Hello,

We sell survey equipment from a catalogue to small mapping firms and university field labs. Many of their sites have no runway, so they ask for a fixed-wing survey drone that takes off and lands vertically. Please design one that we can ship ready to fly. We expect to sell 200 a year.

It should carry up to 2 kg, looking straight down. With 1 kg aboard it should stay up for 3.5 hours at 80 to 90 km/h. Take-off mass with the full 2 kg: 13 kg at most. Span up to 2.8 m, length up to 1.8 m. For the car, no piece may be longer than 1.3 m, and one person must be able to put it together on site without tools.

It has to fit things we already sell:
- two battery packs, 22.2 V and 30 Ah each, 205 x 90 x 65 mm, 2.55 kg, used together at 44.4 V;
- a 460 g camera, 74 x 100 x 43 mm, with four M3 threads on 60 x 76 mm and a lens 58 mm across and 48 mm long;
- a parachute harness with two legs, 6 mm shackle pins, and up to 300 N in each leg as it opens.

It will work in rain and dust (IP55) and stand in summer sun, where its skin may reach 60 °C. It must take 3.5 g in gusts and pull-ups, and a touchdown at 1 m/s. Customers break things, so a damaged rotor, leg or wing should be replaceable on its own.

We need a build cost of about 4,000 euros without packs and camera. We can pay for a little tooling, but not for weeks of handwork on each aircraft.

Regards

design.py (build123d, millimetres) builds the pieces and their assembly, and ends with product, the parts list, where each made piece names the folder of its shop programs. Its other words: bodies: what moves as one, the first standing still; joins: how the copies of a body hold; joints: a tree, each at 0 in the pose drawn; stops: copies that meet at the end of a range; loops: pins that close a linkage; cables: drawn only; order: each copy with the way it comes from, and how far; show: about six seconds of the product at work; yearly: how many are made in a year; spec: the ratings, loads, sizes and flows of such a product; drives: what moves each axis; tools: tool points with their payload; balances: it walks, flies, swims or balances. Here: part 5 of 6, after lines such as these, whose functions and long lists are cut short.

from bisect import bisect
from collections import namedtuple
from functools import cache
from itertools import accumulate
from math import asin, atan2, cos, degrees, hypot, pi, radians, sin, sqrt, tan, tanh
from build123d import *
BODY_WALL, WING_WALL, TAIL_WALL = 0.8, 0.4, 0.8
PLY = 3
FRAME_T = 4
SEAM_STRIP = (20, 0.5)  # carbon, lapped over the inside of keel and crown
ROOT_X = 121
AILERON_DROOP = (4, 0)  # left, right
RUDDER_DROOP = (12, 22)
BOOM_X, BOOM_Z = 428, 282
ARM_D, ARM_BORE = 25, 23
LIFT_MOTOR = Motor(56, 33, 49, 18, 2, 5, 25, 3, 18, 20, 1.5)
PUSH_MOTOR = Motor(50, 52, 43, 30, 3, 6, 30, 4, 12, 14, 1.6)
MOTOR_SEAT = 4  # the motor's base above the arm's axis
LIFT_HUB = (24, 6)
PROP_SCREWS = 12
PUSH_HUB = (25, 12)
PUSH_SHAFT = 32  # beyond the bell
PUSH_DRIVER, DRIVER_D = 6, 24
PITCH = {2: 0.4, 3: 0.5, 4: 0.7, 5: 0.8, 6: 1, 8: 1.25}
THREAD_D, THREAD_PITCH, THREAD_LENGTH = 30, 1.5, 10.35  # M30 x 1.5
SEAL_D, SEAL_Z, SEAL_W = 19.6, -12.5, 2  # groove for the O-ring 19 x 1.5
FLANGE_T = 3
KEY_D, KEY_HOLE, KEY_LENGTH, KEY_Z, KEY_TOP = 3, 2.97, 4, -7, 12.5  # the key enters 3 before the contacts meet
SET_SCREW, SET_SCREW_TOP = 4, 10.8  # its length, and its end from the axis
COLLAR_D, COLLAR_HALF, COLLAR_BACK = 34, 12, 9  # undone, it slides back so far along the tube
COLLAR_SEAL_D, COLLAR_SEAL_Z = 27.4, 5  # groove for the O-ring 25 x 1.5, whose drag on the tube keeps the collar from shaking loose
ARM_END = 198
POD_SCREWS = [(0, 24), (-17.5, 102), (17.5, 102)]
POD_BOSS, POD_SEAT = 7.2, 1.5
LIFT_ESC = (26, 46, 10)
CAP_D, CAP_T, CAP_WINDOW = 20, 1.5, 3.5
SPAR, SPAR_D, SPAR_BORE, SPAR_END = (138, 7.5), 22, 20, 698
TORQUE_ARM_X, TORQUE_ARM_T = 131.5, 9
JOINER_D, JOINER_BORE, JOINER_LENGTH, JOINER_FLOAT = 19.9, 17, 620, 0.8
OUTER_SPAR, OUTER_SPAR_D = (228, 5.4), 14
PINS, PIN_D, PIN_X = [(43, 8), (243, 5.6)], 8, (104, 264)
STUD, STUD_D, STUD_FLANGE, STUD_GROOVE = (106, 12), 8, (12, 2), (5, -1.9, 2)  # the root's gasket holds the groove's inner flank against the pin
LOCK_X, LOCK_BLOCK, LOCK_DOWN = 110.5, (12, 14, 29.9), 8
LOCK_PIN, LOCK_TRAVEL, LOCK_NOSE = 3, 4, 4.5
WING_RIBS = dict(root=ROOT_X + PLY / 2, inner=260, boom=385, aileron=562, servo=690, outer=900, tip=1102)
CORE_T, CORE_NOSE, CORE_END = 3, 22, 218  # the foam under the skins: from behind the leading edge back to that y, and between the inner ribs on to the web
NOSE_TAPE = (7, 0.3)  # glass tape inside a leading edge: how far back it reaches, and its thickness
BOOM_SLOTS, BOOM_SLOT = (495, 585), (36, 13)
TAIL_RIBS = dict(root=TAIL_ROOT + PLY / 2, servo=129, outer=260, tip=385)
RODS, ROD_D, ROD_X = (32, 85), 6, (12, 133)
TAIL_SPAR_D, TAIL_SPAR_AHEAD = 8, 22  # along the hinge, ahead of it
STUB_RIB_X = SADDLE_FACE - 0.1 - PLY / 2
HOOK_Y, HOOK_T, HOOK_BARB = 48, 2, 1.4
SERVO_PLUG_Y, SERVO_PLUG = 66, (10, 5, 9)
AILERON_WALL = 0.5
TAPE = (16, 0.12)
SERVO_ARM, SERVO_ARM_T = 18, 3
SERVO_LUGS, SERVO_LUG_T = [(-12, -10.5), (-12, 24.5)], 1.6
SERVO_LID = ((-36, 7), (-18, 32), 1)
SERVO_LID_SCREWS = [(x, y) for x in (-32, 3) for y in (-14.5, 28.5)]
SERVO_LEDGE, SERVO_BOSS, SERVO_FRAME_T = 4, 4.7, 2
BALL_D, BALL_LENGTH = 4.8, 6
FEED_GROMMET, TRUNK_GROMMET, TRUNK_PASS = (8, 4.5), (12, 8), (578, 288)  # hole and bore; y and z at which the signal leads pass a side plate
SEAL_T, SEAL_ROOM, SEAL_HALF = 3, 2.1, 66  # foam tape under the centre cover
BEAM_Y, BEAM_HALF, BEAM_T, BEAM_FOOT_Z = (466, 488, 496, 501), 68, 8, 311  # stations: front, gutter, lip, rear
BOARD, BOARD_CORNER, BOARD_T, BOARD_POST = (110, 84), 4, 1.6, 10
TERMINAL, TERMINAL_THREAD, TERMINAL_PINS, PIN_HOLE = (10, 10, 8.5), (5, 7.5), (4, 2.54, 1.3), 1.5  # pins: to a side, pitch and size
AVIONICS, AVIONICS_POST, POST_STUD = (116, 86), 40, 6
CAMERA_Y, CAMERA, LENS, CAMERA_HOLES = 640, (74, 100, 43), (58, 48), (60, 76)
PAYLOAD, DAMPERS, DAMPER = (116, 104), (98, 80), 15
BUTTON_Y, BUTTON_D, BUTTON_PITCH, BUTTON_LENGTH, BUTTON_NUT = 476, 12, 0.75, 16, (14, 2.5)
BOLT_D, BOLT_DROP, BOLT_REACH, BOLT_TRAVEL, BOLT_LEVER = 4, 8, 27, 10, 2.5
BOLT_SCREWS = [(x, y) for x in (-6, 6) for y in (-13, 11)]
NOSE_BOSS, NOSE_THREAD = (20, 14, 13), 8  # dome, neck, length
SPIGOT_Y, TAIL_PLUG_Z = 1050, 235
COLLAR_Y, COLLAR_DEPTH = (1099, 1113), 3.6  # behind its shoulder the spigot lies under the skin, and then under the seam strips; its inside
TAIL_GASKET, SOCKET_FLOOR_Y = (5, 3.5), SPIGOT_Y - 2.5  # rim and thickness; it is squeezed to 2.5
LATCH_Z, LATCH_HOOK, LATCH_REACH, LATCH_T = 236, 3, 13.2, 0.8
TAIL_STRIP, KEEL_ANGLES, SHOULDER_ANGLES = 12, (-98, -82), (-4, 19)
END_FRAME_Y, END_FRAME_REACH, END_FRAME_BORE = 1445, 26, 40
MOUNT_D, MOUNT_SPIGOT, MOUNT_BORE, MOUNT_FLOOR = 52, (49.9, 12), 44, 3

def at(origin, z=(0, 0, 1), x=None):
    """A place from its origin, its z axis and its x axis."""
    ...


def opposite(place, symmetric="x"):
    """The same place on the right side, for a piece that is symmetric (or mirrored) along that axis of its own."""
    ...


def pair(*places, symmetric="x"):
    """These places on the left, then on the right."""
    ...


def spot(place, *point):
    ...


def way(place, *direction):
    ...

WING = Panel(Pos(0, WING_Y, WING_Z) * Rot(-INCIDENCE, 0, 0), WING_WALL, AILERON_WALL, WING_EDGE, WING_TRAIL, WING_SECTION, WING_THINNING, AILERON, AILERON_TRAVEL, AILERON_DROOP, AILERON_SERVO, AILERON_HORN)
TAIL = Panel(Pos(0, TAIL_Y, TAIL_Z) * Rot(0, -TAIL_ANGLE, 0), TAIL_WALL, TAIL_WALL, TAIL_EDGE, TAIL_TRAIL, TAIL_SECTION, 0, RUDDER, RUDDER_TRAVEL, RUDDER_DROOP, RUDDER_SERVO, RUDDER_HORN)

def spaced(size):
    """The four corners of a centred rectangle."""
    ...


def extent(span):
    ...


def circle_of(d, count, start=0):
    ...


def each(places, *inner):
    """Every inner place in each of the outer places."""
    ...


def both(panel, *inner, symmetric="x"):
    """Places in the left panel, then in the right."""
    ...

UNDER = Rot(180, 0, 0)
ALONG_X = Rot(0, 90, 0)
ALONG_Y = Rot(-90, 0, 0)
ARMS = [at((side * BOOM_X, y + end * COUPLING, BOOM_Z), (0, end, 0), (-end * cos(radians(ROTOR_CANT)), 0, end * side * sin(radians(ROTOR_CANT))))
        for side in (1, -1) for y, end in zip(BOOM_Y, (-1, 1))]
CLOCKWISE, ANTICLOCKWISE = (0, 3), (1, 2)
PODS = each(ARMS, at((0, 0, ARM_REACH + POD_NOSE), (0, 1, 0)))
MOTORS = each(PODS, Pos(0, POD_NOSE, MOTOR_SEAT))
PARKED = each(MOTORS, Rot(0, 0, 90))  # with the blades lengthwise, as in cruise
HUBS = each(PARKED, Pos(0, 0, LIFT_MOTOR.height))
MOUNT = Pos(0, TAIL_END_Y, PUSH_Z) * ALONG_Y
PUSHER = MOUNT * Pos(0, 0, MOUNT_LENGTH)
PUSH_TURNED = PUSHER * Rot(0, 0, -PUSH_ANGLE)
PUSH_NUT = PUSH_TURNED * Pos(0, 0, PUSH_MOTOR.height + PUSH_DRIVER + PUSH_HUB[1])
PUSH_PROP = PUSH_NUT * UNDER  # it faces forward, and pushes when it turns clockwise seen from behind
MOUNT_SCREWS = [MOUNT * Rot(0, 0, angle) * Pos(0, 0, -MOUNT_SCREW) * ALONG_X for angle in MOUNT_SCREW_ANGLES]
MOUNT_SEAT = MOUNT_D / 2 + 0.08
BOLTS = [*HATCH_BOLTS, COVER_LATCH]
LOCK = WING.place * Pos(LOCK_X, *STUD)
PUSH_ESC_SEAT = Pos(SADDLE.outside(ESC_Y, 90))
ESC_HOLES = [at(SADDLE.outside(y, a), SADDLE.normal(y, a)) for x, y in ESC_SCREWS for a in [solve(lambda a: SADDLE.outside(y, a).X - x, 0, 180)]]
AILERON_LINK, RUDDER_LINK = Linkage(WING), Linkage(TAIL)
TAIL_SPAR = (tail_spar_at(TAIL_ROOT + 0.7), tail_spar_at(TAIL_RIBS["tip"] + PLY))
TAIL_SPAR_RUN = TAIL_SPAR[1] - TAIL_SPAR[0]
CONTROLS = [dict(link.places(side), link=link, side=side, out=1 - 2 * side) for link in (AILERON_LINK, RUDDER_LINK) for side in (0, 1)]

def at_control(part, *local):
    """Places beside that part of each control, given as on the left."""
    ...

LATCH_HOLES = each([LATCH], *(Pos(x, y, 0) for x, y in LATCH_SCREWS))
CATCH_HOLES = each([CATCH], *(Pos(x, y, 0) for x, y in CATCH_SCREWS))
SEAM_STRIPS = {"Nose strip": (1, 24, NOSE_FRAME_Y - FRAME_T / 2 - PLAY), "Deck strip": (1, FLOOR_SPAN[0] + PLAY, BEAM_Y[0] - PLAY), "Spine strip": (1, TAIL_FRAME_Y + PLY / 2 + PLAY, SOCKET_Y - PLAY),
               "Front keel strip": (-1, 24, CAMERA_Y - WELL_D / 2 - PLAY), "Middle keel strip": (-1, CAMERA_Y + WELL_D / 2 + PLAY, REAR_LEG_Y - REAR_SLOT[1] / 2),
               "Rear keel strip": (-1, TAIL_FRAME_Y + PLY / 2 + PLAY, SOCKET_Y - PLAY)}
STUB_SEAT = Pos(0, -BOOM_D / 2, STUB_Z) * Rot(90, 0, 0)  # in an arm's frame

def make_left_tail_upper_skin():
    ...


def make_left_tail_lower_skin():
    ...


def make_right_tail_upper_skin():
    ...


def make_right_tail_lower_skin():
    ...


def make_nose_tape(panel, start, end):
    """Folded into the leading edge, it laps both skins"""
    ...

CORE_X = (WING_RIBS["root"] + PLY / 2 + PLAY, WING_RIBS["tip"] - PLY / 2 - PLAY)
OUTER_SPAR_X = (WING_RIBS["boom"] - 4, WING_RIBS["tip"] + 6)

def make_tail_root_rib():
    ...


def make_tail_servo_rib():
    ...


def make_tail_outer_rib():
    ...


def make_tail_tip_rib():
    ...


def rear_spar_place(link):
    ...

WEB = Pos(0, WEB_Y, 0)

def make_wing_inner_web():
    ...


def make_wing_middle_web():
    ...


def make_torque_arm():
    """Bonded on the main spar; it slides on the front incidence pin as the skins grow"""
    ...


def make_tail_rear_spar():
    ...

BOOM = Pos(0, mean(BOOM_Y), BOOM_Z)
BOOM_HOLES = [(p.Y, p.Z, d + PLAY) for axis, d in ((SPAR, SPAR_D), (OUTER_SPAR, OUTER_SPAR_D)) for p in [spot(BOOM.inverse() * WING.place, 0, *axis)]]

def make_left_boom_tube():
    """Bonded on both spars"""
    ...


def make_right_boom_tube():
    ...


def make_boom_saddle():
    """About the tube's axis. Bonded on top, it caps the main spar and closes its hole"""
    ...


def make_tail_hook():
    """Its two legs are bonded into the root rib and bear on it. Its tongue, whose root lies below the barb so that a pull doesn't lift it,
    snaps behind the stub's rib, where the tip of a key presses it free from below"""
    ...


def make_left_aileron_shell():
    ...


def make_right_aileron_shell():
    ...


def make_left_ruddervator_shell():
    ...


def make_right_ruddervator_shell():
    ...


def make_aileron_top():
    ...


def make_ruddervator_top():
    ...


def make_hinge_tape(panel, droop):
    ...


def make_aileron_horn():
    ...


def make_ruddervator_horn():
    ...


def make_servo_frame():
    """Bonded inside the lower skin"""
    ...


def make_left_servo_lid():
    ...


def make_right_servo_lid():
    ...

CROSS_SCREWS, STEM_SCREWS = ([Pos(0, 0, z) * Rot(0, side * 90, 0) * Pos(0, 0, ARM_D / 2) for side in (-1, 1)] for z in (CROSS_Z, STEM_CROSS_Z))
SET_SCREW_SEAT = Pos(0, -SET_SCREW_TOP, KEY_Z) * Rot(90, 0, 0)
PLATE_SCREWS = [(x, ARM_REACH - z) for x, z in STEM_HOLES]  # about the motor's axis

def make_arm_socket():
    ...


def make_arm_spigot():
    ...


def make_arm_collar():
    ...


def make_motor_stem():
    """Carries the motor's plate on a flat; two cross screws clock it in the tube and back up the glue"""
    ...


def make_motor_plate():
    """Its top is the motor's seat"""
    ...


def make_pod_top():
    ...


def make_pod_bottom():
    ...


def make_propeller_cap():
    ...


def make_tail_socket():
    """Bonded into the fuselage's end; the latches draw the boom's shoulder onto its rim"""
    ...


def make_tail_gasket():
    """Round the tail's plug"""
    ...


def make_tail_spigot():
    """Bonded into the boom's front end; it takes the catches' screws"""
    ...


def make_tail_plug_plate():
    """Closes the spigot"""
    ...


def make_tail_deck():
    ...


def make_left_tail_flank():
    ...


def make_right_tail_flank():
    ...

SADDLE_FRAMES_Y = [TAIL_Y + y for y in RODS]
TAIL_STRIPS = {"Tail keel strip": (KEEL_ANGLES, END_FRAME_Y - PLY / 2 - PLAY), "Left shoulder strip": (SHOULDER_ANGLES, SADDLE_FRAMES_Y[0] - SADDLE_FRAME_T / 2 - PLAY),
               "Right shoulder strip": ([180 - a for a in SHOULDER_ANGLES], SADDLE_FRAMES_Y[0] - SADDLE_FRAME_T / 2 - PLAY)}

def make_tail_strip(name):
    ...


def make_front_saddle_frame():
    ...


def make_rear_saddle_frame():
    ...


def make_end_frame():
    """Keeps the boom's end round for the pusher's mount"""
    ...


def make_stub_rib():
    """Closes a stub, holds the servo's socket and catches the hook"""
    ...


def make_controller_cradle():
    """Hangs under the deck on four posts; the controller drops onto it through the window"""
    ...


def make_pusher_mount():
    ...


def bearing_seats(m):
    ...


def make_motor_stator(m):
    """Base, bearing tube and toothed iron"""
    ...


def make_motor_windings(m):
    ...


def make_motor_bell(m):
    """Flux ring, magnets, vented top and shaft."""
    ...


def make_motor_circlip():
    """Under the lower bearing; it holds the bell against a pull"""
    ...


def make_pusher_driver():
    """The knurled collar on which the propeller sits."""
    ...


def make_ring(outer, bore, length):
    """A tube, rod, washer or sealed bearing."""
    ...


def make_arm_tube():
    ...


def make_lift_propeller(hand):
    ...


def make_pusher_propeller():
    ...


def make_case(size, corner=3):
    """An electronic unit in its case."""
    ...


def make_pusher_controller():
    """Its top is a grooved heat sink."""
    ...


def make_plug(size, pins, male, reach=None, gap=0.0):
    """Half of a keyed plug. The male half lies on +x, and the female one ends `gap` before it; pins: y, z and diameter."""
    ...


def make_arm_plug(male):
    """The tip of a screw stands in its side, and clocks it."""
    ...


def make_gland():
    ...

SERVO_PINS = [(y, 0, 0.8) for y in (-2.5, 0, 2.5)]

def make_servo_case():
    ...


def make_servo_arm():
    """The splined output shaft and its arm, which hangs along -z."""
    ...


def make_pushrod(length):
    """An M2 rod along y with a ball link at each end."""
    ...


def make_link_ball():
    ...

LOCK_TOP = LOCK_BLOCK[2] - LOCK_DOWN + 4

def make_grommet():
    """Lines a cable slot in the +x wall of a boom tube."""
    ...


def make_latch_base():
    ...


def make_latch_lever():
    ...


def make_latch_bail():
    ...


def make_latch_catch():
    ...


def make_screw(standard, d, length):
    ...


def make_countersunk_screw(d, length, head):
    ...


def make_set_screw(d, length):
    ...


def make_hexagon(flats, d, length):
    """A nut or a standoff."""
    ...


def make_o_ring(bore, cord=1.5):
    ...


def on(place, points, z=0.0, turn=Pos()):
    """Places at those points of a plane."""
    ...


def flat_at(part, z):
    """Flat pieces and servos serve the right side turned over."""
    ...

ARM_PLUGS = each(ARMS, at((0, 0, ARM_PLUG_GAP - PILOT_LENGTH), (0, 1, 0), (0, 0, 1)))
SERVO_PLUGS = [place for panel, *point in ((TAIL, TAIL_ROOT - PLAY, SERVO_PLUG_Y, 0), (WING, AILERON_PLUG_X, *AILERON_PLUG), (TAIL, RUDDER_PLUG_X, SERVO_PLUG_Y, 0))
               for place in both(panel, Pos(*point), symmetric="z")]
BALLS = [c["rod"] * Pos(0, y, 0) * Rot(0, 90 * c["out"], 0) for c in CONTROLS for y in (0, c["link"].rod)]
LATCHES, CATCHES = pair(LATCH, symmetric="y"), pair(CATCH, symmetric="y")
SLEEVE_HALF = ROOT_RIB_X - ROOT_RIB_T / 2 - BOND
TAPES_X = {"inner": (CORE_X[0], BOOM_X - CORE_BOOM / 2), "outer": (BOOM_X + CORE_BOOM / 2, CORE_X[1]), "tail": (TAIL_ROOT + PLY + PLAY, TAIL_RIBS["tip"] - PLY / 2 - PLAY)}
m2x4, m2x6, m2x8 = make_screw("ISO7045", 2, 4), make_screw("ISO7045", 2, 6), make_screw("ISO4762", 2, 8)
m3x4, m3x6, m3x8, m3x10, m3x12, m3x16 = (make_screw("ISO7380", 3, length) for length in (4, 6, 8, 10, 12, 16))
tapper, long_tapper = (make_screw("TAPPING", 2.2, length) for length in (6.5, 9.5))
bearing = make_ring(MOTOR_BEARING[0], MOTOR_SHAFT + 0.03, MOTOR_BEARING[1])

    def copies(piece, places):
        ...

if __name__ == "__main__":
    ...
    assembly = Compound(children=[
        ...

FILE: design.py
        *copies(make_wing_inner_web(), both(WING, WEB, symmetric="y")),  # Wing inner web
        *copies(make_wing_middle_web(), both(WING, WEB, symmetric="y")),  # Wing middle web
        *copies(make_torque_arm(), both(WING, Pos(TORQUE_ARM_X, 0, 0))),  # Torque arm
        Pos(BOOM_X, 0, 0) * BOOM * make_left_boom_tube(),  # Left boom tube-1
        Pos(-BOOM_X, 0, 0) * BOOM * make_right_boom_tube(),  # Right boom tube-1
        *copies(make_boom_saddle(), pair(Pos(BOOM_X, BOOM_HOLES[0][0], 0) * BOOM)),  # Boom saddle
        *copies(make_grommet(), [Pos(side * BOOM_X, y, BOOM_Z) * Rot(0, turn, 0) for side in (1, -1) for turn in (0, 180) for y in BOOM_SLOTS]),  # Grommet

        TAIL.place * make_left_tail_upper_skin(),  # Left tail upper skin-1
        TAIL.place * make_left_tail_lower_skin(),  # Left tail lower skin-1
        opposite(TAIL.place) * make_right_tail_upper_skin(),  # Right tail upper skin-1

        opposite(TAIL.place) * make_right_tail_lower_skin(),  # Right tail lower skin-1
        *copies(make_nose_tape(TAIL, *TAPES_X["tail"]), both(TAIL, Pos(), symmetric="z")),  # Tail tape
        *copies(make_ring(ROD_D, 0, extent(ROD_X)), both(TAIL, *(Pos(ROD_X[0], y, 0) * ALONG_X for y in RODS))),  # Tail rod
        *copies(make_ring(TAIL_SPAR_D, TAIL_SPAR_D - 2, TAIL_SPAR_RUN.length), both(TAIL, at(TAIL_SPAR[0], TAIL_SPAR_RUN, (0, 0, 1)))),  # Tail spar
        *copies(make_tail_root_rib(), both(TAIL, Pos(TAIL_RIBS["root"], 0, 0))),  # Tail root rib
        *copies(make_tail_servo_rib(), both(TAIL, Pos(TAIL_RIBS["servo"], 0, 0))),  # Tail servo rib
        *copies(make_tail_outer_rib(), both(TAIL, Pos(TAIL_RIBS["outer"], 0, 0))),  # Tail outer rib
        *copies(make_tail_tip_rib(), both(TAIL, Pos(TAIL_RIBS["tip"], 0, 0))),  # Tail tip rib
        *copies(make_tail_rear_spar(), both(TAIL, rear_spar_place(RUDDER_LINK), symmetric="y")),  # Tail rear spar
        *copies(make_tail_hook(), both(TAIL, Pos(0, HOOK_Y, 0), symmetric="y")),  # Tail hook
        *copies(make_plug(SERVO_PLUG, SERVO_PINS, False), SERVO_PLUGS),  # Servo socket
        *copies(make_plug(SERVO_PLUG, SERVO_PINS, True), SERVO_PLUGS),  # Servo plug

        CONTROLS[0]["surface"] * make_left_aileron_shell(),  # Left aileron shell-1
        CONTROLS[1]["surface"] * make_right_aileron_shell(),  # Right aileron shell-1
        CONTROLS[2]["surface"] * make_left_ruddervator_shell(),  # Left ruddervator shell-1
        CONTROLS[3]["surface"] * make_right_ruddervator_shell(),  # Right ruddervator shell-1
        *copies(make_aileron_top(), flat_at("surface", AILERON_WALL / 2)[:2]),  # Aileron top
        *copies(make_ruddervator_top(), flat_at("surface", TAIL_WALL / 2)[2:]),  # Ruddervator top
        CONTROLS[0]["tape"] * make_hinge_tape(WING, AILERON_DROOP[0]),  # Left aileron tape-1
        CONTROLS[1]["tape"] * make_hinge_tape(WING, AILERON_DROOP[1]),  # Right aileron tape-1
        CONTROLS[2]["tape"] * make_hinge_tape(TAIL, RUDDER_DROOP[0]),  # Left ruddervator tape-1
        CONTROLS[3]["tape"] * make_hinge_tape(TAIL, RUDDER_DROOP[1]),  # Right ruddervator tape-1
        *copies(make_aileron_horn(), [c["horn"] for c in CONTROLS[:2]]),  # Aileron horn
        *copies(make_ruddervator_horn(), [c["horn"] for c in CONTROLS[2:]]),  # Ruddervator horn
        *copies(make_servo_frame(), flat_at("seat", SERVO_FRAME_T / 2)),  # Servo frame
        *copies(make_left_servo_lid(), [c["seat"] for c in CONTROLS[::2]]),  # Left servo lid
        *copies(make_right_servo_lid(), [c["seat"] for c in CONTROLS[1::2]]),  # Right servo lid
        *copies(m2x4, at_control("seat", *on(Pos(), SERVO_LID_SCREWS, -SERVO_LID[2], UNDER))),  # Lid screw
        *copies(make_servo_case(), flat_at("servo", 0)),  # Servo
        *copies(tapper, at_control("servo", *on(Pos(), SERVO_LUGS, SERVO_LUG_T / 2))),  # Servo screw
        *copies(make_servo_arm(), [c["arm"] * Rot(0, 0, 180 * c["side"]) for c in CONTROLS]),  # Servo arm
        *copies(make_pushrod(AILERON_LINK.rod), [c["rod"] for c in CONTROLS[:2]]),  # Aileron rod
        *copies(make_pushrod(RUDDER_LINK.rod), [c["rod"] for c in CONTROLS[2:]]),  # Ruddervator rod
        *copies(make_link_ball(), BALLS[:4]),  # Aileron ball
        *copies(make_link_ball(), BALLS[4:]),  # Ruddervator ball
        *copies(m2x8, each(BALLS, Pos(0, 0, BALL_LENGTH / 2))),  # Ball screw

        *copies(make_arm_socket(), ARMS),  # Arm socket
        *copies(make_arm_plug(False), ARM_PLUGS),  # Boom plug
        *copies(m3x8, each(ARMS, STUB_SEAT)),  # Stub screw
        *copies(make_arm_plug(True), ARM_PLUGS),  # Arm plug
        *copies(make_set_screw(3, SET_SCREW), each(ARMS, SET_SCREW_SEAT)),  # Plug screw
        *copies(make_arm_spigot(), ARMS),  # Arm spigot
        *copies(make_ring(KEY_D, 0, KEY_LENGTH), each(ARMS, Pos(0, KEY_TOP - KEY_LENGTH, KEY_Z) * ALONG_Y)),  # Key pin
        *copies(make_o_ring(19), each(ARMS, Pos(0, 0, SEAL_Z + SEAL_W / 2))),  # Arm seal
        *copies(make_o_ring(ARM_D), each(ARMS, Pos(0, 0, COLLAR_SEAL_Z + SEAL_W / 2))),  # Collar seal
        *copies(make_arm_collar(), ARMS),  # Arm collar
        *copies(make_arm_tube(), ARMS),  # Arm tube
        *copies(m3x4, each(ARMS, *CROSS_SCREWS)),  # Cross screw
        *copies(make_motor_stem(), each(ARMS, Pos(0, 0, ARM_END))),  # Motor stem
        *copies(m3x4, each(ARMS, *each([Pos(0, 0, ARM_END)], *STEM_SCREWS))),  # Stem screw
        *copies(make_gland(), each(ARMS, Pos(0, 0, ARM_END))),  # Cable gland
        *copies(make_motor_plate(), MOTORS),  # Motor plate
        *copies(m3x10, each(MOTORS, *on(Pos(), PLATE_SCREWS))),  # Plate screw
        *copies(make_motor_stator(LIFT_MOTOR), MOTORS),  # Lift stator
        *copies(make_motor_windings(LIFT_MOTOR), MOTORS),  # Lift windings
        *copies(bearing, each(MOTORS, *(Pos(0, 0, z) for z in bearing_seats(LIFT_MOTOR)))),  # Lift bearing
        *copies(make_motor_bell(LIFT_MOTOR), PARKED),  # Lift bell
        *copies(make_motor_circlip(), each(MOTORS, Pos(0, 0, bearing_seats(LIFT_MOTOR)[0]))),  # Lift circlip
        *copies(make_countersunk_screw(3, 8, 6.72), each(MOTORS, *on(Pos(), circle_of(LIFT_MOTOR.circle, 4, 45), -MOTOR_SEAT, UNDER))),  # Motor screw
        *copies(make_case(LIFT_ESC), each(MOTORS, Pos(0, 0, -MOTOR_SEAT) * UNDER)),  # Lift controller
        *copies(make_pod_top(), PODS),  # Pod top
        *copies(make_pod_bottom(), PODS),  # Pod bottom
        *copies(long_tapper, each(PODS, *on(Pos(), POD_SCREWS, -POD_SEAT, UNDER))),  # Pod screw
        *copies(make_lift_propeller(-1), [HUBS[k] for k in CLOCKWISE]),  # Clockwise propeller
        *copies(make_lift_propeller(1), [HUBS[k] for k in ANTICLOCKWISE]),  # Anticlockwise propeller
        *copies(make_propeller_cap(), each(HUBS, Pos(0, 0, LIFT_HUB[1]))),  # Propeller cap
        *copies(m3x12, each(HUBS, *on(Pos(), circle_of(PROP_SCREWS, 2), LIFT_HUB[1] + CAP_T))),  # Propeller screw

        Location() * make_tail_socket(),  # Tail socket-1
        Pos(0, SOCKET_FLOOR_Y + TAIL_GASKET[1] / 2, TAIL_PLUG_Z) * make_tail_gasket(),  # Tail gasket-1
        Location() * make_tail_spigot(),  # Tail spigot-1
        Pos(0, SPIGOT_Y + PLY / 2, 0) * make_tail_plug_plate(),  # Tail plug plate-1
        Location() * make_left_tail_flank(),  # Left tail flank-1
        Location() * make_right_tail_flank(),  # Right tail flank-1
        Location() * make_tail_deck(),  # Tail deck-1
        Location() * make_tail_strip("Tail keel strip"),  # Tail keel strip-1
        Location() * make_tail_strip("Left shoulder strip"),  # Left shoulder strip-1
        Location() * make_tail_strip("Right shoulder strip"),  # Right shoulder strip-1
        Pos(0, SADDLE_FRAMES_Y[0], 0) * make_front_saddle_frame(),  # Front saddle frame-1
        Pos(0, SADDLE_FRAMES_Y[1], 0) * make_rear_saddle_frame(),  # Rear saddle frame-1
        Pos(0, END_FRAME_Y, 0) * make_end_frame(),  # End frame-1
        *copies(make_stub_rib(), both(TAIL, Pos(STUB_RIB_X, 0, 0))),  # Stub rib
        *copies(make_latch_base(), LATCHES),  # Latch base
        *copies(make_latch_lever(), LATCHES),  # Latch lever
        *copies(make_latch_bail(), LATCHES),  # Latch bail
        *copies(make_latch_catch(), CATCHES),  # Latch catch
        *copies(tapper, each(pair(*LATCH_HOLES) + pair(*CATCH_HOLES), Pos(0, 0, LATCH_T))),  # Latch screw
        PUSH_ESC_SEAT * make_pusher_controller(),  # Pusher controller-1
        Location() * make_controller_cradle(),  # Controller cradle-1
        *copies(tapper, each(ESC_HOLES, Pos(0, 0, 0.03))),  # Controller screw
        MOUNT * make_pusher_mount(),  # Pusher mount-1
        *copies(m3x6, each(MOUNT_SCREWS, Pos(0, 0, MOUNT_SEAT))),  # Mount screw
        PUSHER * make_motor_stator(PUSH_MOTOR),  # Pusher stator-1
        PUSHER * make_motor_windings(PUSH_MOTOR),  # Pusher windings-1
        *copies(bearing, [PUSHER * Pos(0, 0, z) for z in bearing_seats(PUSH_MOTOR)]),  # Pusher bearing
        PUSH_TURNED * make_motor_bell(PUSH_MOTOR),  # Pusher bell-1
        PUSH_TURNED * Pos(0, 0, bearing_seats(PUSH_MOTOR)[0]) * make_motor_circlip(),  # Pusher circlip-1
        PUSH_TURNED * Pos(0, 0, PUSH_MOTOR.height) * make_pusher_driver(),  # Pusher driver-1
        *copies(make_screw("ISO4762", 4, 8), on(PUSHER, circle_of(PUSH_MOTOR.circle, 4, 45), -MOUNT_FLOOR, UNDER)),  # Pusher screw
        PUSH_PROP * make_pusher_propeller(),  # Pusher propeller-1
        PUSH_NUT * make_ring(18, 6.4, 1.6),  # Pusher washer-1
        PUSH_NUT * Pos(0, 0, 1.6) * make_hexagon(10, 6, 7),  # Pusher nut-1
    ])


# ---- Pieces ----

def xyz(v, digits=3):
    return [round(c, digits) + 0.0 for c in Vector(v)]


def thread(male, d, start, end, pitch=None):
    return {"male": male, "d": d, "pitch": pitch or PITCH[d], "from": xyz(start), "to": xyz(end)}


def tapped(d, points, depth, z=0.0):
    return [thread(False, d, (x, y, z), (x, y, z + depth)) for x, y in points]


def made(material, finish, *names, **more):
    return {name: dict(folder=name.lower().replace(" ", "_"), material=material, finish=finish, **more) for name in names}


def bought(what, material, finish, grams, **more):
    return dict(bought=what, material=material, finish=finish, grams=grams, **more)


def standard(what, finish, *names):
    return {name: dict(bought=what, finish=finish) for name in names}


def carbon(d, bore, length, plies=""):
    what = f"carbon fibre tube {d} x {bore}" if bore else f"carbon fibre rod {d}"
    return bought(f"{what}{plies}, {length} long", "carbon fibre", "#1b1b1d paint", round(pi / 4 * (d * d - bore * bore) * length * 1.55e-3, 1))


def carbon_tape(width, length):
    return bought(f"unidirectional carbon tape {width} x {SEAM_STRIP[1]}, {length:.0f} long", "carbon fibre", "#1b1b1d paint", round(width * SEAM_STRIP[1] * length * 1.55e-3, 1), flexible=True)


ALU, HARD_ALU = "aluminium 6061-T6", "aluminium 7075-T6"
WHITE, BLACK, ANODISED, BRIGHT = "#e9ebee paint", "#161618 paint", "#161618 anodised", "stainless steel"
LIFT = "brushless outrunner motor 4918, 260 KV, 12S, 2200 W, coated windings, sealed 696 bearings, position sensor"
PUSH = "brushless outrunner motor 4130, 230 KV, 12S, 2500 W, coated windings, sealed 696 bearings"
SERVO = "thin wing servo 10 mm, 7.4 V, metal gears, 0.75 N m, with arm"
BOLT = "sprung hatch bolt, 4 mm, 10 mm travel, with O-ring on its pin"
TOGGLE = "toggle latch 40 x 15, wire bail, 200 N"
PLUNGER = f"mini index plunger M6, pin {LOCK_PIN}, travel {LOCK_TRAVEL}, with pull knob and locking patch"
RODS_SOLD = {name: f"M2 pushrod with two ball links, {link.rod:.0f} mm" for name, link in (("Aileron", AILERON_LINK), ("Ruddervator", RUDDER_LINK))}
SURFACES = ["left aileron", "right aileron", "left ruddervator", "right ruddervator"]

# Machine screws go into metal with medium-strength thread locker, which is kept off the polycarbonate. The leg sockets' screws also have sealant under their heads.
pieces = {
    **made("PC", WHITE, "Left shell", "Right shell", "Hatch", "Centre cover", "Tail deck", "Left tail flank", "Right tail flank",
           *(f"{side} {panel} {half} skin" for side in ("Left", "Right") for panel in ("wing", "tail") for half in ("upper", "lower")),
           *(f"{name.capitalize()} shell" for name in SURFACES), "Aileron top", "Ruddervator top"),
    **made("plywood", "birch", "Floor", "Side plate", "Nose frame", "Bay frame", "Rear frame", "Tail frame", "Neck frame", "Receiver shelf", "Avionics tray", "Hatch sill", "Hatch frame", "Front bulkhead", "Rear bulkhead", "Cover rib",
           "Tail plug plate", "Front saddle frame", "Rear saddle frame", "End frame", "Stub rib", "Joiner stop", "Torque arm", "Wing inner web", "Wing middle web", "Wing rear spar", "Tail rear spar",
           *(f"Wing {name} rib" for name in WING_RIBS), *(f"Tail {name} rib" for name in TAIL_RIBS)),
    **made("spruce", "spruce", "Rail", "Front stop", "Rear stop"),
    **made("phenolic laminate", "#2a2622 plastic", "Battery tray", "Payload tray"),
    **made("foam", "black foam", "Hatch gasket", "Root gasket", "Tail gasket", "Autopilot pad", "Stop pad"),
    **made("acrylic", "clear", "Camera window"),
    **made("PC", "white plastic", "Tail hook"),
    **made("ASA", "#e9ebee plastic", "Pod top", "Pod bottom"),
    **made("ASA", "white plastic", "Tail socket", "Tail spigot", "Controller cradle", "Hinge beam", "Left servo lid", "Right servo lid", "Left hinge fork", "Right hinge fork", "Left hinge tongue", "Right hinge tongue"),
    **made("ASA", "black plastic", "Camera well"),
    **made("FR4", "#1c6b3a plastic", "Distribution board"),
    **made(ALU, "aluminium", "Front leg frame", "Rear leg frame", "Fairing rib", "Left boom tube", "Right boom tube", "Boom saddle", "Lock stud", "Motor plate", "Motor stem", "Leg socket",
           "Rear socket", "Socket cheek", "Aileron horn", "Ruddervator horn", "Servo frame"),
    **made(HARD_ALU, WHITE, "Rear leg"),
    **made(ALU, "aluminium", "Lock block", threads=tapped(6, [(0, 0)], LOCK_BLOCK[2] - LOCK_DOWN - STUD_D / 2, STUD_D / 2)),
    **made(ALU, "aluminium", "Nose boss", threads=tapped(NOSE_THREAD, [(0, 0)], NOSE_BOSS[2])),
    **made(HARD_ALU, "aluminium", "Leg bracket"),
    **made(HARD_ALU, ANODISED, "Front leg"),
    **made(ALU, ANODISED, "Arm socket", threads=[thread(True, THREAD_D, (0, 0, 0), (0, 0, -THREAD_LENGTH), THREAD_PITCH)]),
    **made(ALU, ANODISED, "Arm collar", threads=[thread(False, THREAD_D, (0, 0, -COLLAR_HALF), (0, 0, 0), THREAD_PITCH)]),
    **made(ALU, ANODISED, "Arm spigot", "Pusher mount", "Propeller cap"),

    "Sleeve": carbon(SPAR_D, SPAR_BORE, round(2 * SLEEVE_HALF)),
    "Joiner": carbon(JOINER_D, JOINER_BORE, JOINER_LENGTH),
    "Main spar": carbon(SPAR_D, SPAR_BORE, SPAR_END - ROOT_X, ", roll-wrapped at 0 and 45 degrees"),
    "Outer spar": carbon(OUTER_SPAR_D, OUTER_SPAR_D - 2, extent(OUTER_SPAR_X)),
    "Incidence pin": carbon(PIN_D, PIN_D - 3, extent(PIN_X)),
    "Tail rod": carbon(ROD_D, 0, extent(ROD_X)),
    "Tail spar": carbon(TAIL_SPAR_D, TAIL_SPAR_D - 2, round(TAIL_SPAR_RUN.length)),
    "Arm tube": carbon(ARM_D, ARM_BORE, ARM_END - FLANGE_T),
    **{name: carbon_tape(SEAM_STRIP[0], end - start) for name, (_, start, end) in SEAM_STRIPS.items()},
    **{name: carbon_tape(TAIL_STRIP, end - COLLAR_Y[0]) for name, (_, end) in TAIL_STRIPS.items()},
    **{name.capitalize(): bought(f"glass fibre tape 20 x {NOSE_TAPE[1]}, {extent(span):.0f} long", "fabric", "#e4e8dc cloth", round(extent(span) * 0.01, 1), flexible=True)
       for part, span in TAPES_X.items() for name in (["tail tape"] if part == "tail" else [f"{side} {part} tape" for side in ("left", "right")])},
    **{f"{side} {part} core": bought(f"PVC foam core sheet {CORE_T} mm, 60 kg/m3, cut to size", "foam", "#d9cf9a foam", grams)
       for side in ("Left", "Right") for part, grams in (("upper", 26), ("front", 4.7), ("rear", 5.6), ("outer", 12))},
    "Lift stator": bought(LIFT, "aluminium", BLACK, 138, threads=tapped(3, circle_of(LIFT_MOTOR.circle, 4, 45), LIFT_MOTOR.base)),
    "Lift windings": bought(LIFT, "copper", "copper", 72),
    "Lift bearing": bought(LIFT, "bearing steel", "steel", 4),
    "Lift bell": bought(LIFT, "steel", BLACK, 97, threads=tapped(3, circle_of(PROP_SCREWS, 2), -6, LIFT_MOTOR.height)),
    "Lift circlip": bought(LIFT, "spring steel", "steel", 0.1),
    "Pusher stator": bought(PUSH, "aluminium", BLACK, 165, threads=tapped(4, circle_of(PUSH_MOTOR.circle, 4, 45), PUSH_MOTOR.base)),
    "Pusher windings": bought(PUSH, "copper", "copper", 92),
    "Pusher bearing": bought(PUSH, "bearing steel", "steel", 4),
    "Pusher circlip": bought(PUSH, "spring steel", "steel", 0.1),
    "Pusher driver": bought(PUSH, "aluminium", "aluminium", 7),
    "Pusher bell": bought(PUSH, "steel", BLACK, 128, threads=[thread(True, 6, (0, 0, PUSH_MOTOR.height + PUSH_SHAFT), (0, 0, PUSH_MOTOR.height + PUSH_DRIVER + PUSH_HUB[1] - 2))]),
    "Clockwise propeller": bought("carbon propeller 17 x 5.8, clockwise", "carbon fibre", "#1b1b1d paint", 27),
    "Anticlockwise propeller": bought("carbon propeller 17 x 5.8, anticlockwise", "carbon fibre", "#1b1b1d paint", 27),
    "Pusher propeller": bought("propeller 16 x 10", "PA6-GF30", "#1b1b1d plastic", 44),
    "Lift controller": bought("brushless speed controller 60 A, 12S, potted, with position sensor input and rotor parking", "aluminium", BLACK, 35),
    "Pusher controller": bought("brushless speed controller 115 A, 12S, potted, with finned heat sink", "aluminium", BLACK, 70),
    "Servo": bought(SERVO, "aluminium", BLACK, 21),
    "Servo arm": bought(SERVO, "aluminium", "#c8161d paint", 3, threads=[thread(False, 2, (SERVO_ARM_T / 2, 0, -SERVO_ARM), (-SERVO_ARM_T / 2, 0, -SERVO_ARM))]),
    **{f"{name} rod": bought(what, "stainless steel", BRIGHT, 2.5) for name, what in RODS_SOLD.items()},
    **{f"{name} ball": bought(what, "brass", BRIGHT, 0.6) for name, what in RODS_SOLD.items()},
    **{f"{name.capitalize()} tape": bought(f"aramid hinge tape {TAPE[0]} x {TAPE[1]}", "fabric", "#d8c98a cloth", round(c["link"].panel.hinge_length * 0.003, 1), flexible=True) for name, c in zip(SURFACES, CONTROLS)},
    "Battery": bought("lithium-ion battery pack 6S 22.2 V 30 Ah, with protection board and thermistor", "PVC", "#2b3440 plastic", 2550),
    "Pack fuse": bought("in-line holder with MIDI fuse 150 A, 58 V", "PA6", "black plastic", 24),
    "Battery strap": bought("hook-and-loop strap 20 x 600, with buckle", "webbing", "black webbing", 9, flexible=True),
    "Battery socket": bought("keyed anti-spark battery socket with pull tab, two 8 mm contacts, 200 A", "PA6", "#e0b400 plastic", 29),
    "Battery plug": bought("keyed shrouded battery plug, two 8 mm contacts, 200 A", "PA6", "#e0b400 plastic", 20),
    "Power terminal": bought("board terminal M5, 10 x 10 x 8.5, 16 pins, 200 A", "brass", BRIGHT, 6.3, threads=tapped(TERMINAL_THREAD[0], [(0, 0)], -TERMINAL_THREAD[1])),
    "Battery lug": bought("crimp ring lug M5 for 6 AWG, with heat-shrink sleeve", "copper", BRIGHT, 4.5),
    "Feed lug": bought("insulated crimp ring lug M5 for 10 AWG", "copper", BRIGHT, 1.5),
    "Terminal screw": bought("button head screw M5 x 8 with captive spring washer", "stainless steel 303", BRIGHT, 2.5, threads=[thread(True, TERMINAL_THREAD[0], (0, 0, 0), (0, 0, -6.8))]),
    "Joint socket": bought("keyed socket, 2 x 90 A and 6 signal contacts", "PA6", "#2f8f4a plastic", 7),
    "Joint plug": bought("keyed plug, 2 x 90 A and 6 signal contacts", "PA6", "#2f8f4a plastic", 7),
    "Boom plug": bought("round socket 16 mm, 2 x 40 A and 2 signal contacts", "PA6", "#2f8f4a plastic", 5),
    "Arm plug": bought("round plug 16 mm, 2 x 40 A and 2 signal contacts", "PA6", "#2f8f4a plastic", 5),
    "Servo socket": bought("servo socket, 3 contacts, 3 A", "PA6", "black plastic", 0.6),
    "Servo plug": bought("servo plug, 3 contacts, 3 A", "PA6", "black plastic", 0.6),
    "Autopilot": bought("autopilot 5.3 V 3 W with inertial sensors and barometer, 12 outputs", "aluminium", "#d9661f paint", 62),
    "Satellite receiver": bought("satellite receiver with compass and antenna, 5 V 0.5 W", "ABS", "black plastic", 30),
    "Radio": bought("telemetry and control radio, 5 V 3 W", "aluminium", "#3a3d42 paint", 28),
    "Antenna": bought("self-adhesive strip antenna 900 MHz, 80 x 10", "FR4", "black plastic", 2),
    "Airspeed sensor": bought("differential pressure sensor module, 5 V", "ABS", "black plastic", 6),
    "Pitot tube": bought("pitot-static tube 65 mm, M8", "aluminium", "aluminium", 7, threads=[thread(True, NOSE_THREAD, (0, 0, NOSE_BOSS[2]), (0, 0, 0))]),
    "Arming button": bought("push button 12 mm, sealed, 24 V 1 A", "PA6", "black plastic", 4, threads=[thread(True, BUTTON_D, (0, 0, 0), (0, 0, -BUTTON_LENGTH), BUTTON_PITCH)]),
    "Button nut": bought("panel nut M12 x 0.75, 14 across flats", "brass", BRIGHT, 1.2, threads=[thread(False, BUTTON_D, (0, 0, 0), (0, 0, BUTTON_NUT[1]), BUTTON_PITCH)]),
    "Camera": bought("survey camera 61 MP with 35 mm lens, 7.4 V 6 W", "aluminium", "#202024 paint", 460, threads=tapped(3, spaced(CAMERA_HOLES), 6)),
    "Damper": bought("rubber buffer mount 15 x 15 M4, two tapped holes", "rubber", "black rubber", 6, threads=tapped(4, [(0, 0)], 5.5) + tapped(4, [(0, 0)], -5.5, DAMPER)),
    "Board post": bought("brass pillar M3 x 10, tapped through", "brass", "brass", 1.8, threads=tapped(3, [(0, 0)], BOARD_POST)),
    "Tray post": bought("aluminium pillar M3 x 40, male and female", "aluminium", "aluminium", 2.6, threads=[thread(True, 3, (0, 0, 0), (0, 0, -POST_STUD)), *tapped(3, [(0, 0)], -10, AVIONICS_POST)]),
    **{name: bought(f"self-adhesive EPDM foam tape {wide} x {SEAL_T}", "foam", "black foam", 0.3) for name, wide in (("Left seal", PLY), ("Right seal", PLY), ("Front seal", extent(BEAM_Y[2:])), ("Rear seal", FRAME_T))},
    "Lock seal": bought("self-adhesive EPDM foam washer 6 x 12 x 2", "foam", "black foam", 0.1),
    "Grommet": bought("oval cable grommet for a slot 36 x 13", "rubber EPDM", "black rubber", 0.5),
    **{f"{name} grommet": bought(f"cable grommet, bore {bore}, for a hole {hole} in a {PLY} mm panel", "rubber EPDM", "black rubber", 0.5) for name, (hole, bore) in (("Feed", FEED_GROMMET), ("Trunk", TRUNK_GROMMET))},
    "Cable clip": bought("self-adhesive cable clip 6 mm, 12 x 12", "PA6", "white plastic", 0.5),
    "Cable gland": bought("sealing insert 17 x 6 for three cables", "rubber EPDM", "black rubber", 1.3),
    "Bolt body": bought(BOLT, "aluminium", "aluminium", 5.5, threads=tapped(2, BOLT_SCREWS, -2.5)),
    "Bolt pin": bought(BOLT, "stainless steel", BRIGHT, 3.4),
    "Wing lock": bought(PLUNGER, "stainless steel", BRIGHT, 3, threads=[thread(True, 6, (0, 0, LOCK_NOSE), (0, 0, LOCK_TOP))]),
    "Wing lock pin": bought(PLUNGER, "stainless steel", BRIGHT, 4),
    "Latch base": bought(TOGGLE, "zinc steel", "zinc steel", 1.8),
    "Latch lever": bought(TOGGLE, "zinc steel", "zinc steel", 2.5),
    "Latch bail": bought(TOGGLE, "zinc steel", "zinc steel", 1.1),
    "Latch catch": bought("catch plate for toggle latch 40, 15 wide, 250 N", "zinc steel", "zinc steel", 1.1),
    "Thumb screw": bought("knurled thumb screw M5 x 8, low, head 20 x 4, with nylon locking patch", "stainless steel 303", BRIGHT, 11, threads=[thread(True, 5, (0, 0, 0), (0, 0, -8))]),
    "Pusher washer": bought("propeller washer 6.4 x 18 x 1.6", "aluminium", BLACK, 1),
    **standard("ISO7045 M2x4", BRIGHT, "Bolt screw", "Lid screw"),
    **standard("ISO7045 M2x6", BRIGHT, "Leaf screw"),
    **standard("ISO10511 M2", BRIGHT, "Leaf nut"),
    **standard("ISO4762 M2x8", BRIGHT, "Ball screw"),
    **standard("ISO4026 M3x4", BRIGHT, "Plug screw"),
    **standard("ISO7380 M3x4", BRIGHT, "Cross screw", "Stem screw"),
    **standard("ISO7380 M3x6", BRIGHT, "Deck screw", "Camera screw", "Mount screw"),
    **standard("ISO7380 M3x8", BRIGHT, "Post screw", "Stub screw"),
    **standard("ISO7380 M3x10", BRIGHT, "Plate screw"),
    **standard("ISO7380 M3x12", "blackened steel", "Propeller screw"),
    **standard("ISO10642 M3x8", BRIGHT, "Motor screw"),
    **standard("ISO7380 M4x6", BRIGHT, "Payload screw"),
    **standard("ISO7380 M4x8", BRIGHT, "Damper screw", "Socket screw"),
    **standard("ISO7380 M4x12", BRIGHT, "Bracket screw"),
    **standard("ISO4762 M4x8", BRIGHT, "Pusher screw"),
    **standard("ISO7380 M3x16", BRIGHT, "Rear leg screw"),
    **standard("ISO10511 M3", BRIGHT, "Rear leg nut"),
    **standard("ISO7040 M6", BRIGHT, "Pusher nut"),
    **standard("TAPPING 2.2x6.5", BRIGHT, "Latch screw", "Controller screw", "Servo screw"),

    **standard("TAPPING 2.2x9.5", BRIGHT, "Fork screw", "Pod screw"),
    **standard("WOOD 2.5x20", BRIGHT, "Tray screw"),
    **standard("ISO2338 2x20", BRIGHT, "Hinge pin"),
    **standard("ISO2338 3x4", BRIGHT, "Key pin"),
    **standard("ORING 19x1.5", "black rubber", "Arm seal"),
    **standard("ORING 25x1.5", "black rubber", "Collar seal"),
}


# ---- Joins, joints and the order of assembly ----

# Glue is a toughened acrylic, and fills the wedge inside each trailing edge. Aluminium that is bonded to carbon is anodised.
# The skins grow in the sun and the carbon spars don't: a wing's skins are fast to its spars at the boom only, and its ribs slide on them, as a tail panel's outer ribs do.
# Wing ribs, webs and rear spars lie in a 1 mm bead of elastic polyurethane on the skins.
joins, joints, loops, drives, bodies = [], [], [], [], {"frame": ["Floor-1"]}
X, Y, Z = Vector(1, 0, 0), Vector(0, 1, 0), Vector(0, 0, 1)
SIDES = ("Left", "Right")


def one(name, k=0):
    return f"{name}-{k + 1}"


def some(name, count, k=0):
    """The k-th set of so many copies."""
    return [one(name, k * count + i) for i in range(count)]


def join(how, first, *others):
    joins.extend([first, other, how] for other in others)


def put(names, side=None, travel=20, **more):
    names = [names] if isinstance(names, str) else names
    return {"put": names, **({"from": xyz(side, 5), "travel": travel} if side is not None else {}), **more}


def by_path(names, *moves):
    return put(names, path=[xyz(move) for move in moves])


def group(name, steps):
    return {"group": name, "steps": steps}


def joint(name, kind, on_body, place, axis, **more):
    joints.append({"name": name, "type": kind, "on": on_body, "moves": name, "at": xyz(place.position), "axis": xyz(way(place, *axis), 6), **more})


def rotor(name, place, motor, k, spinning, rated, peak, rpm):
    turning = [one(f"{motor} bell", k), one(f"{motor} circlip", k)]
    bodies[name] = [*turning, *spinning]
    joint(name, "hinge", "frame", place, Z)
    drives.append({"joint": name, "by": [one(f"{motor} stator", k), one(f"{motor} bell", k)], "rated": rated, "peak": peak, "speed": rpm * 6})
    return [one(f"{motor} stator", k), one(f"{motor} windings", k), *some(f"{motor} bearing", 2, k), *turning]


ROTORS = ["front left rotor", "rear left rotor", "front right rotor", "rear right rotor"]


def build_arm(k):
    out, up, across = (way(ARMS[k], *v) for v in (Z, Y, X))
    tube, spigot, stem, plate = (one(name, k) for name in ("Arm tube", "Arm spigot", "Motor stem", "Motor plate"))
    prop = one("Clockwise propeller", CLOCKWISE.index(k)) if k in CLOCKWISE else one("Anticlockwise propeller", ANTICLOCKWISE.index(k))
    motor = rotor(ROTORS[k], MOTORS[k], "Lift", k, [prop, one("Propeller cap", k), *some("Propeller screw", 2, k)], 1.05, 1.5, 8000)
    join("glue", tube, spigot, stem)
    join("glue", stem, one("Cable gland", k))
    join("press", one("Key pin", k), spigot)
    join("glue", plate, one("Lift controller", k))  # thermal tape, which peels off to reach the motor's screws
    return [group(f"arm {k + 1}", [
        put(spigot), put(one("Key pin", k), up), put(one("Arm seal", k), -out),
        group(f"collar {k + 1}", [put(one("Arm collar", k)), put(one("Collar seal", k), out)]), put(f"@collar {k + 1}", out, 50), put(tube, out, 40),
        put(one("Cross screw", 2 * k), -across), put(one("Cross screw", 2 * k + 1), across),
        group(f"stem {k + 1}", [put(stem), put(one("Cable gland", k), -out, 30)]), put(f"@stem {k + 1}", out, 35),
        put(one("Stem screw", 2 * k), -across), put(one("Stem screw", 2 * k + 1), across), put(plate, up), put(some("Plate screw", 4, k), up),
        put(motor, up), put(some("Motor screw", 4, k), -up), put(one("Lift controller", k), -up),
        put(one("Arm plug", k), -out, 30),  # on the controller's leads, and out again when it is changed
        put(one("Plug screw", k), -up, aside={one(name, k): xyz(out * COLLAR_BACK) for name in ("Arm collar", "Collar seal")}),
        put(one("Pod top", k), up, 50), put(one("Pod bottom", k), -up, 30),
        put(some("Pod screw", 3, k), -up, 30), put(prop, up), put(one("Propeller cap", k), up), put(some("Propeller screw", 2, k), up)])]


def build_control(k, upper, lower):
    """The steps before a panel's upper skin goes on, and those after."""
    c, name, side = CONTROLS[k], SURFACES[k], k % 2
    link, kind = c["link"], ("Aileron", "Ruddervator")[k // 2]
    shell, tape, top, lever, rod = one(f"{name.capitalize()} shell"), one(f"{name.capitalize()} tape"), *(one(f"{kind} {part}", side) for part in ("top", "horn", "rod"))
    balls, screws, lid = some(f"{kind} ball", 2, side), some("Ball screw", 2, k), one(f"{SIDES[side]} servo lid", k // 2)
    droop, travel = link.panel.droop[side], link.panel.travel
    bodies.update({name: [shell, top, lever, balls[1], screws[1]], f"{name} servo": [one("Servo arm", k), balls[0], screws[0]], f"{name} rod": [rod]})
    joint(name, "hinge", "frame", c["surface"], X, range=[droop - travel, droop + travel], flexes=tape)
    joint(f"{name} servo", "hinge", "frame", c["arm"], X, range=[round(link.turn(end * travel) - link.turn(-droop), 1) for end in (-1, 1)])
    joint(f"{name} rod", "hinge", f"{name} servo", c["rod"], X)
    loops.append({"between": [f"{name} rod", name], "at": xyz(spot(c["rod"], 0, link.rod, 0)), "axis": xyz(way(c["rod"], *X), 6)})
    drives.append({"joint": f"{name} servo", "by": [one("Servo", k), one("Servo arm", k)], "rated": 0.5, "peak": 0.75, "speed": 500})
    join("glue", top, shell, lever, tape)
    join("glue", shell, lever)
    join("glue", tape, upper)
    join("glue", one("Servo frame", k), lower)
    plug, span = one("Servo plug", 2 + k), way(SERVO_PLUGS[2 + k], *X)
    join("press", plug, one("Servo socket", 2 + k))  # the grip of its sprung contacts
    normal, up, out = way(c["surface"], *Z), way(c["seat"], *Z), way(c["rod"], *X) * c["out"]
    before = [put(one("Servo frame", k), up), group(name, [put(shell), put(lever, -normal), put(tape, normal), put(top, normal)]), by_path(f"@{name}", way(c["surface"], 20 * c["out"] * way(link.line, *X).Y, 20, 2), normal * 60)]
    after = [by_path(plug, span * 12, span * (19.5, 18)[k // 2] + Y * (14 * (k // 2)), -up * 30), group(f"{name} servo", [put(lid), put([one("Servo", k), one("Servo arm", k)], up, 30), put(some("Servo screw", 2, k), up)]),
             put(f"@{name} servo", -up), put(some("Lid screw", 4, k), -up), put([rod, *balls], out), put(screws, out)]
    return before, after


def build_wing(side):
    out, up = X * (1 - 2 * side), way(WING.place, *Z)
    upper, lower = (one(f"{SIDES[side]} wing {half} skin") for half in ("upper", "lower"))
    ribs = {name: one(f"Wing {name} rib", side) for name in WING_RIBS}
    spar, outer, saddle_, rear, arm, *webs = (one(name, side) for name in ("Main spar", "Outer spar", "Boom saddle", "Wing rear spar", "Torque arm", "Wing inner web", "Wing middle web"))
    boom, top_core, *cores = (one(f"{SIDES[side]} {part}") for part in ("boom tube", "upper core", "front core", "rear core", "outer core"))
    tapes = [one(f"{SIDES[side]} {part} tape") for part in ("inner", "outer")]
    pins = some("Incidence pin", 2, side)
    join("glue", upper, lower, boom, rear, *webs, top_core, *tapes, *ribs.values())
    join("glue", lower, boom, rear, *webs, *cores, *tapes, *ribs.values())
    join("glue", top_core, *(ribs[name] for name, x in WING_RIBS.items() if CORE_X[0] < x < CORE_X[1]))
    for core, names in zip(cores, (("inner", "boom"), ("inner", "boom"), ("aileron", "servo", "outer"))):
        join("glue", core, *(ribs[name] for name in names))
    join("glue", ribs["servo"], one("Servo socket", 2 + side))
    join("glue", webs[0], ribs["root"], ribs["inner"], ribs["boom"])
    join("glue", webs[1], ribs["aileron"])
    join("glue", spar, boom, saddle_, arm, one("Joiner stop", side))
    join("glue", outer, boom)
    join("glue", ribs["root"], *pins, one("Lock stud", side), one("Joint plug", side))
    grommets = some("Grommet", 4, side)
    join("glue", boom, saddle_, *grommets)
    before, after = build_control(side, upper, lower)
    sockets = []
    for k in (2 * side, 2 * side + 1):
        join("glue", one("Arm socket", k), boom)
        sockets += [put(one("Arm socket", k), way(ARMS[k], *Z), 40), put(one("Boom plug", k), way(ARMS[k], *Z), 45), put(one("Stub screw", k), -way(ARMS[k], *Y))]
    return [group(f"{SIDES[side].lower()} wing", [
        put(spar), put(one("Joiner stop", side), -out, 200), put(boom, out, 300), put(saddle_, Z), put(grommets[:2], X, 10), put(grommets[2:], -X, 10),
        put(ribs["boom"], -out, 280), put(ribs["inner"], -out, 150), put(arm, -out, 30), put(webs, Y),
        group(f"root rib {side + 1}", [put(ribs["root"]), put(one("Lock stud", side), out, 25)]), put(f"@root rib {side + 1}", -out), put(ribs["aileron"], out, 150), put(ribs["servo"], out),
        put(outer, out, 750), put(ribs["outer"], out, 220), put(ribs["tip"], out),
        put(rear, up, 40), put(pins, -out, 170), put(one("Joint plug", side), out, 30), put(one("Servo socket", 2 + side), out),
        put(cores, -up), put(lower, -up, 50), put(tapes, up, 30), *before, put(top_core, up), put(upper, up, 50), *sockets, *after])]


def build_tail_panel(side):
    place = pair(TAIL.place)[side]
    out, up = way(place, *X) * (1 - 2 * side), way(place, *Z)
    upper, lower = (one(f"{SIDES[side]} tail {half} skin") for half in ("upper", "lower"))
    ribs = {name: one(f"Tail {name} rib", side) for name in TAIL_RIBS}
    spar, rear, tape, rods = one("Tail spar", side), one("Tail rear spar", side), one("Tail tape", side), some("Tail rod", 2, side)
    span = way(place, TAIL_SPAR_RUN.X * (1 - 2 * side), TAIL_SPAR_RUN.Y, 0).normalized()
    join("glue", spar, ribs["root"], ribs["servo"])
    join("glue", upper, lower, rear, tape, *ribs.values())
    join("glue", lower, rear, tape, *ribs.values())
    join("glue", ribs["root"], *rods, one("Tail hook", side), one("Servo plug", side))
    join("glue", ribs["servo"], *rods, one("Servo socket", 4 + side))
    join("snap", one("Tail hook", side), one("Stub rib", side))
    before, after = build_control(2 + side, upper, lower)
    name = f"{SIDES[side].lower()} tail"
    return [group(name, [
        put(lower), put(tape, up), put(list(ribs.values()), up, 30), put(spar, -span, 360), put(rear, up, 30), put(rods, -out, 100),
        by_path(one("Tail hook", side), out * 16, up * 25), put(one("Servo plug", side), -out), put(one("Servo socket", 4 + side), out),
        *before, put(upper, up, 30), *after]), put(f"@{name}", out, 50)]


def build_tail():
    motor = rotor("pusher", PUSHER, "Pusher", 0, ["Pusher driver-1", "Pusher propeller-1", "Pusher washer-1", "Pusher nut-1"], 0.9, 2, 8500) + ["Pusher driver-1"]
    flanks, strips = [one(f"{side} tail flank") for side in SIDES], [one(name) for name in TAIL_STRIPS]
    frames, deck = ["Front saddle frame-1", "Rear saddle frame-1", "End frame-1"], "Tail deck-1"
    join("glue", *flanks)
    join("glue", deck, *flanks, *frames, *strips[1:], "Tail spigot-1", "Controller cradle-1")
    join("glue", "Tail spigot-1", "Tail plug plate-1", *strips)
    join("glue", "Tail plug plate-1", "Joint plug-3")
    join("glue", "Pusher controller-1", "Controller cradle-1", deck)  # foam tape below and sealant round the window, which are cut to change it
    stubs = []
    for side, place in enumerate(pair(TAIL.place)):
        rib, socket, out = one("Stub rib", side), one("Servo socket", side), way(place, *X) * (1 - 2 * side)
        join("glue", flanks[side], "Tail spigot-1", *frames, strips[0], strips[1 + side])
        join("glue", rib, flanks[side], deck, *frames[:2], socket)
        stubs += [put(rib, out), put(socket, out)]
    return [group("tail", [
        put(flanks[0]), put(strips[:2], -X, 40), put(["Tail spigot-1", *frames], -X, 100), put(strips[2], -X), put(flanks[1], -X, 60),
        group("deck", [put(deck), put("Controller cradle-1", -Z), *(put(one("Controller screw", k), way(place, *Z)) for k, place in enumerate(ESC_HOLES))]), put("@deck", Z, 50), *stubs,
        group("tail plug", [put("Tail plug plate-1"), put("Joint plug-3", Y)]), put("@tail plug", -Y), put("Pusher controller-1", Z, 30),
        *(step for side, catch in enumerate(CATCHES) for step in (put(one("Latch catch", side), way(catch, *Z)), put(some("Latch screw", 2, 2 + side), way(catch, *Z)))),
        group("cruise drive", [put("Pusher mount-1"), put(motor, Y), put(some("Pusher screw", 4), -Y, 40)]), put("@cruise drive", Y, 30),
        *(put(one("Mount screw", k), way(place, *Z)) for k, place in enumerate(MOUNT_SCREWS)),
        put("Pusher propeller-1", Y, 40), put("Pusher washer-1", Y), put("Pusher nut-1", Y)])]


def build_bolt(k, on_body):
    name = ("left hatch bolt", "right hatch bolt", "cover bolt")[k]
    unit, up = [one("Bolt body", k), one("Bolt pin", k)], way(BOLTS[k], *Z)
    bodies[name] = unit[1:]
    join("glue", "Centre cover-1" if on_body == "cover" else "Hatch-1", unit[0], *some("Bolt screw", 4, k))  # bedded in sealant round the lever's slot and under the screws' heads
    joint(name, "slide", on_body, BOLTS[k] * Pos(0, 0, -BOLT_DROP), -Y, range=[0, BOLT_TRAVEL], holds_by=unit)
    return [put(unit, -up, 25), put(some("Bolt screw", 4, k), up)]


def build_lock(side):
    name, unit, place = f"{SIDES[side].lower()} wing lock", [one("Wing lock", side), one("Wing lock pin", side)], pair(LOCK)[side]
    bodies[name] = unit[1:]
    joint(name, "slide", "frame", place, Z, range=[0, LOCK_TRAVEL], holds_by=unit)
    return put(unit, way(place, *Z), 30)
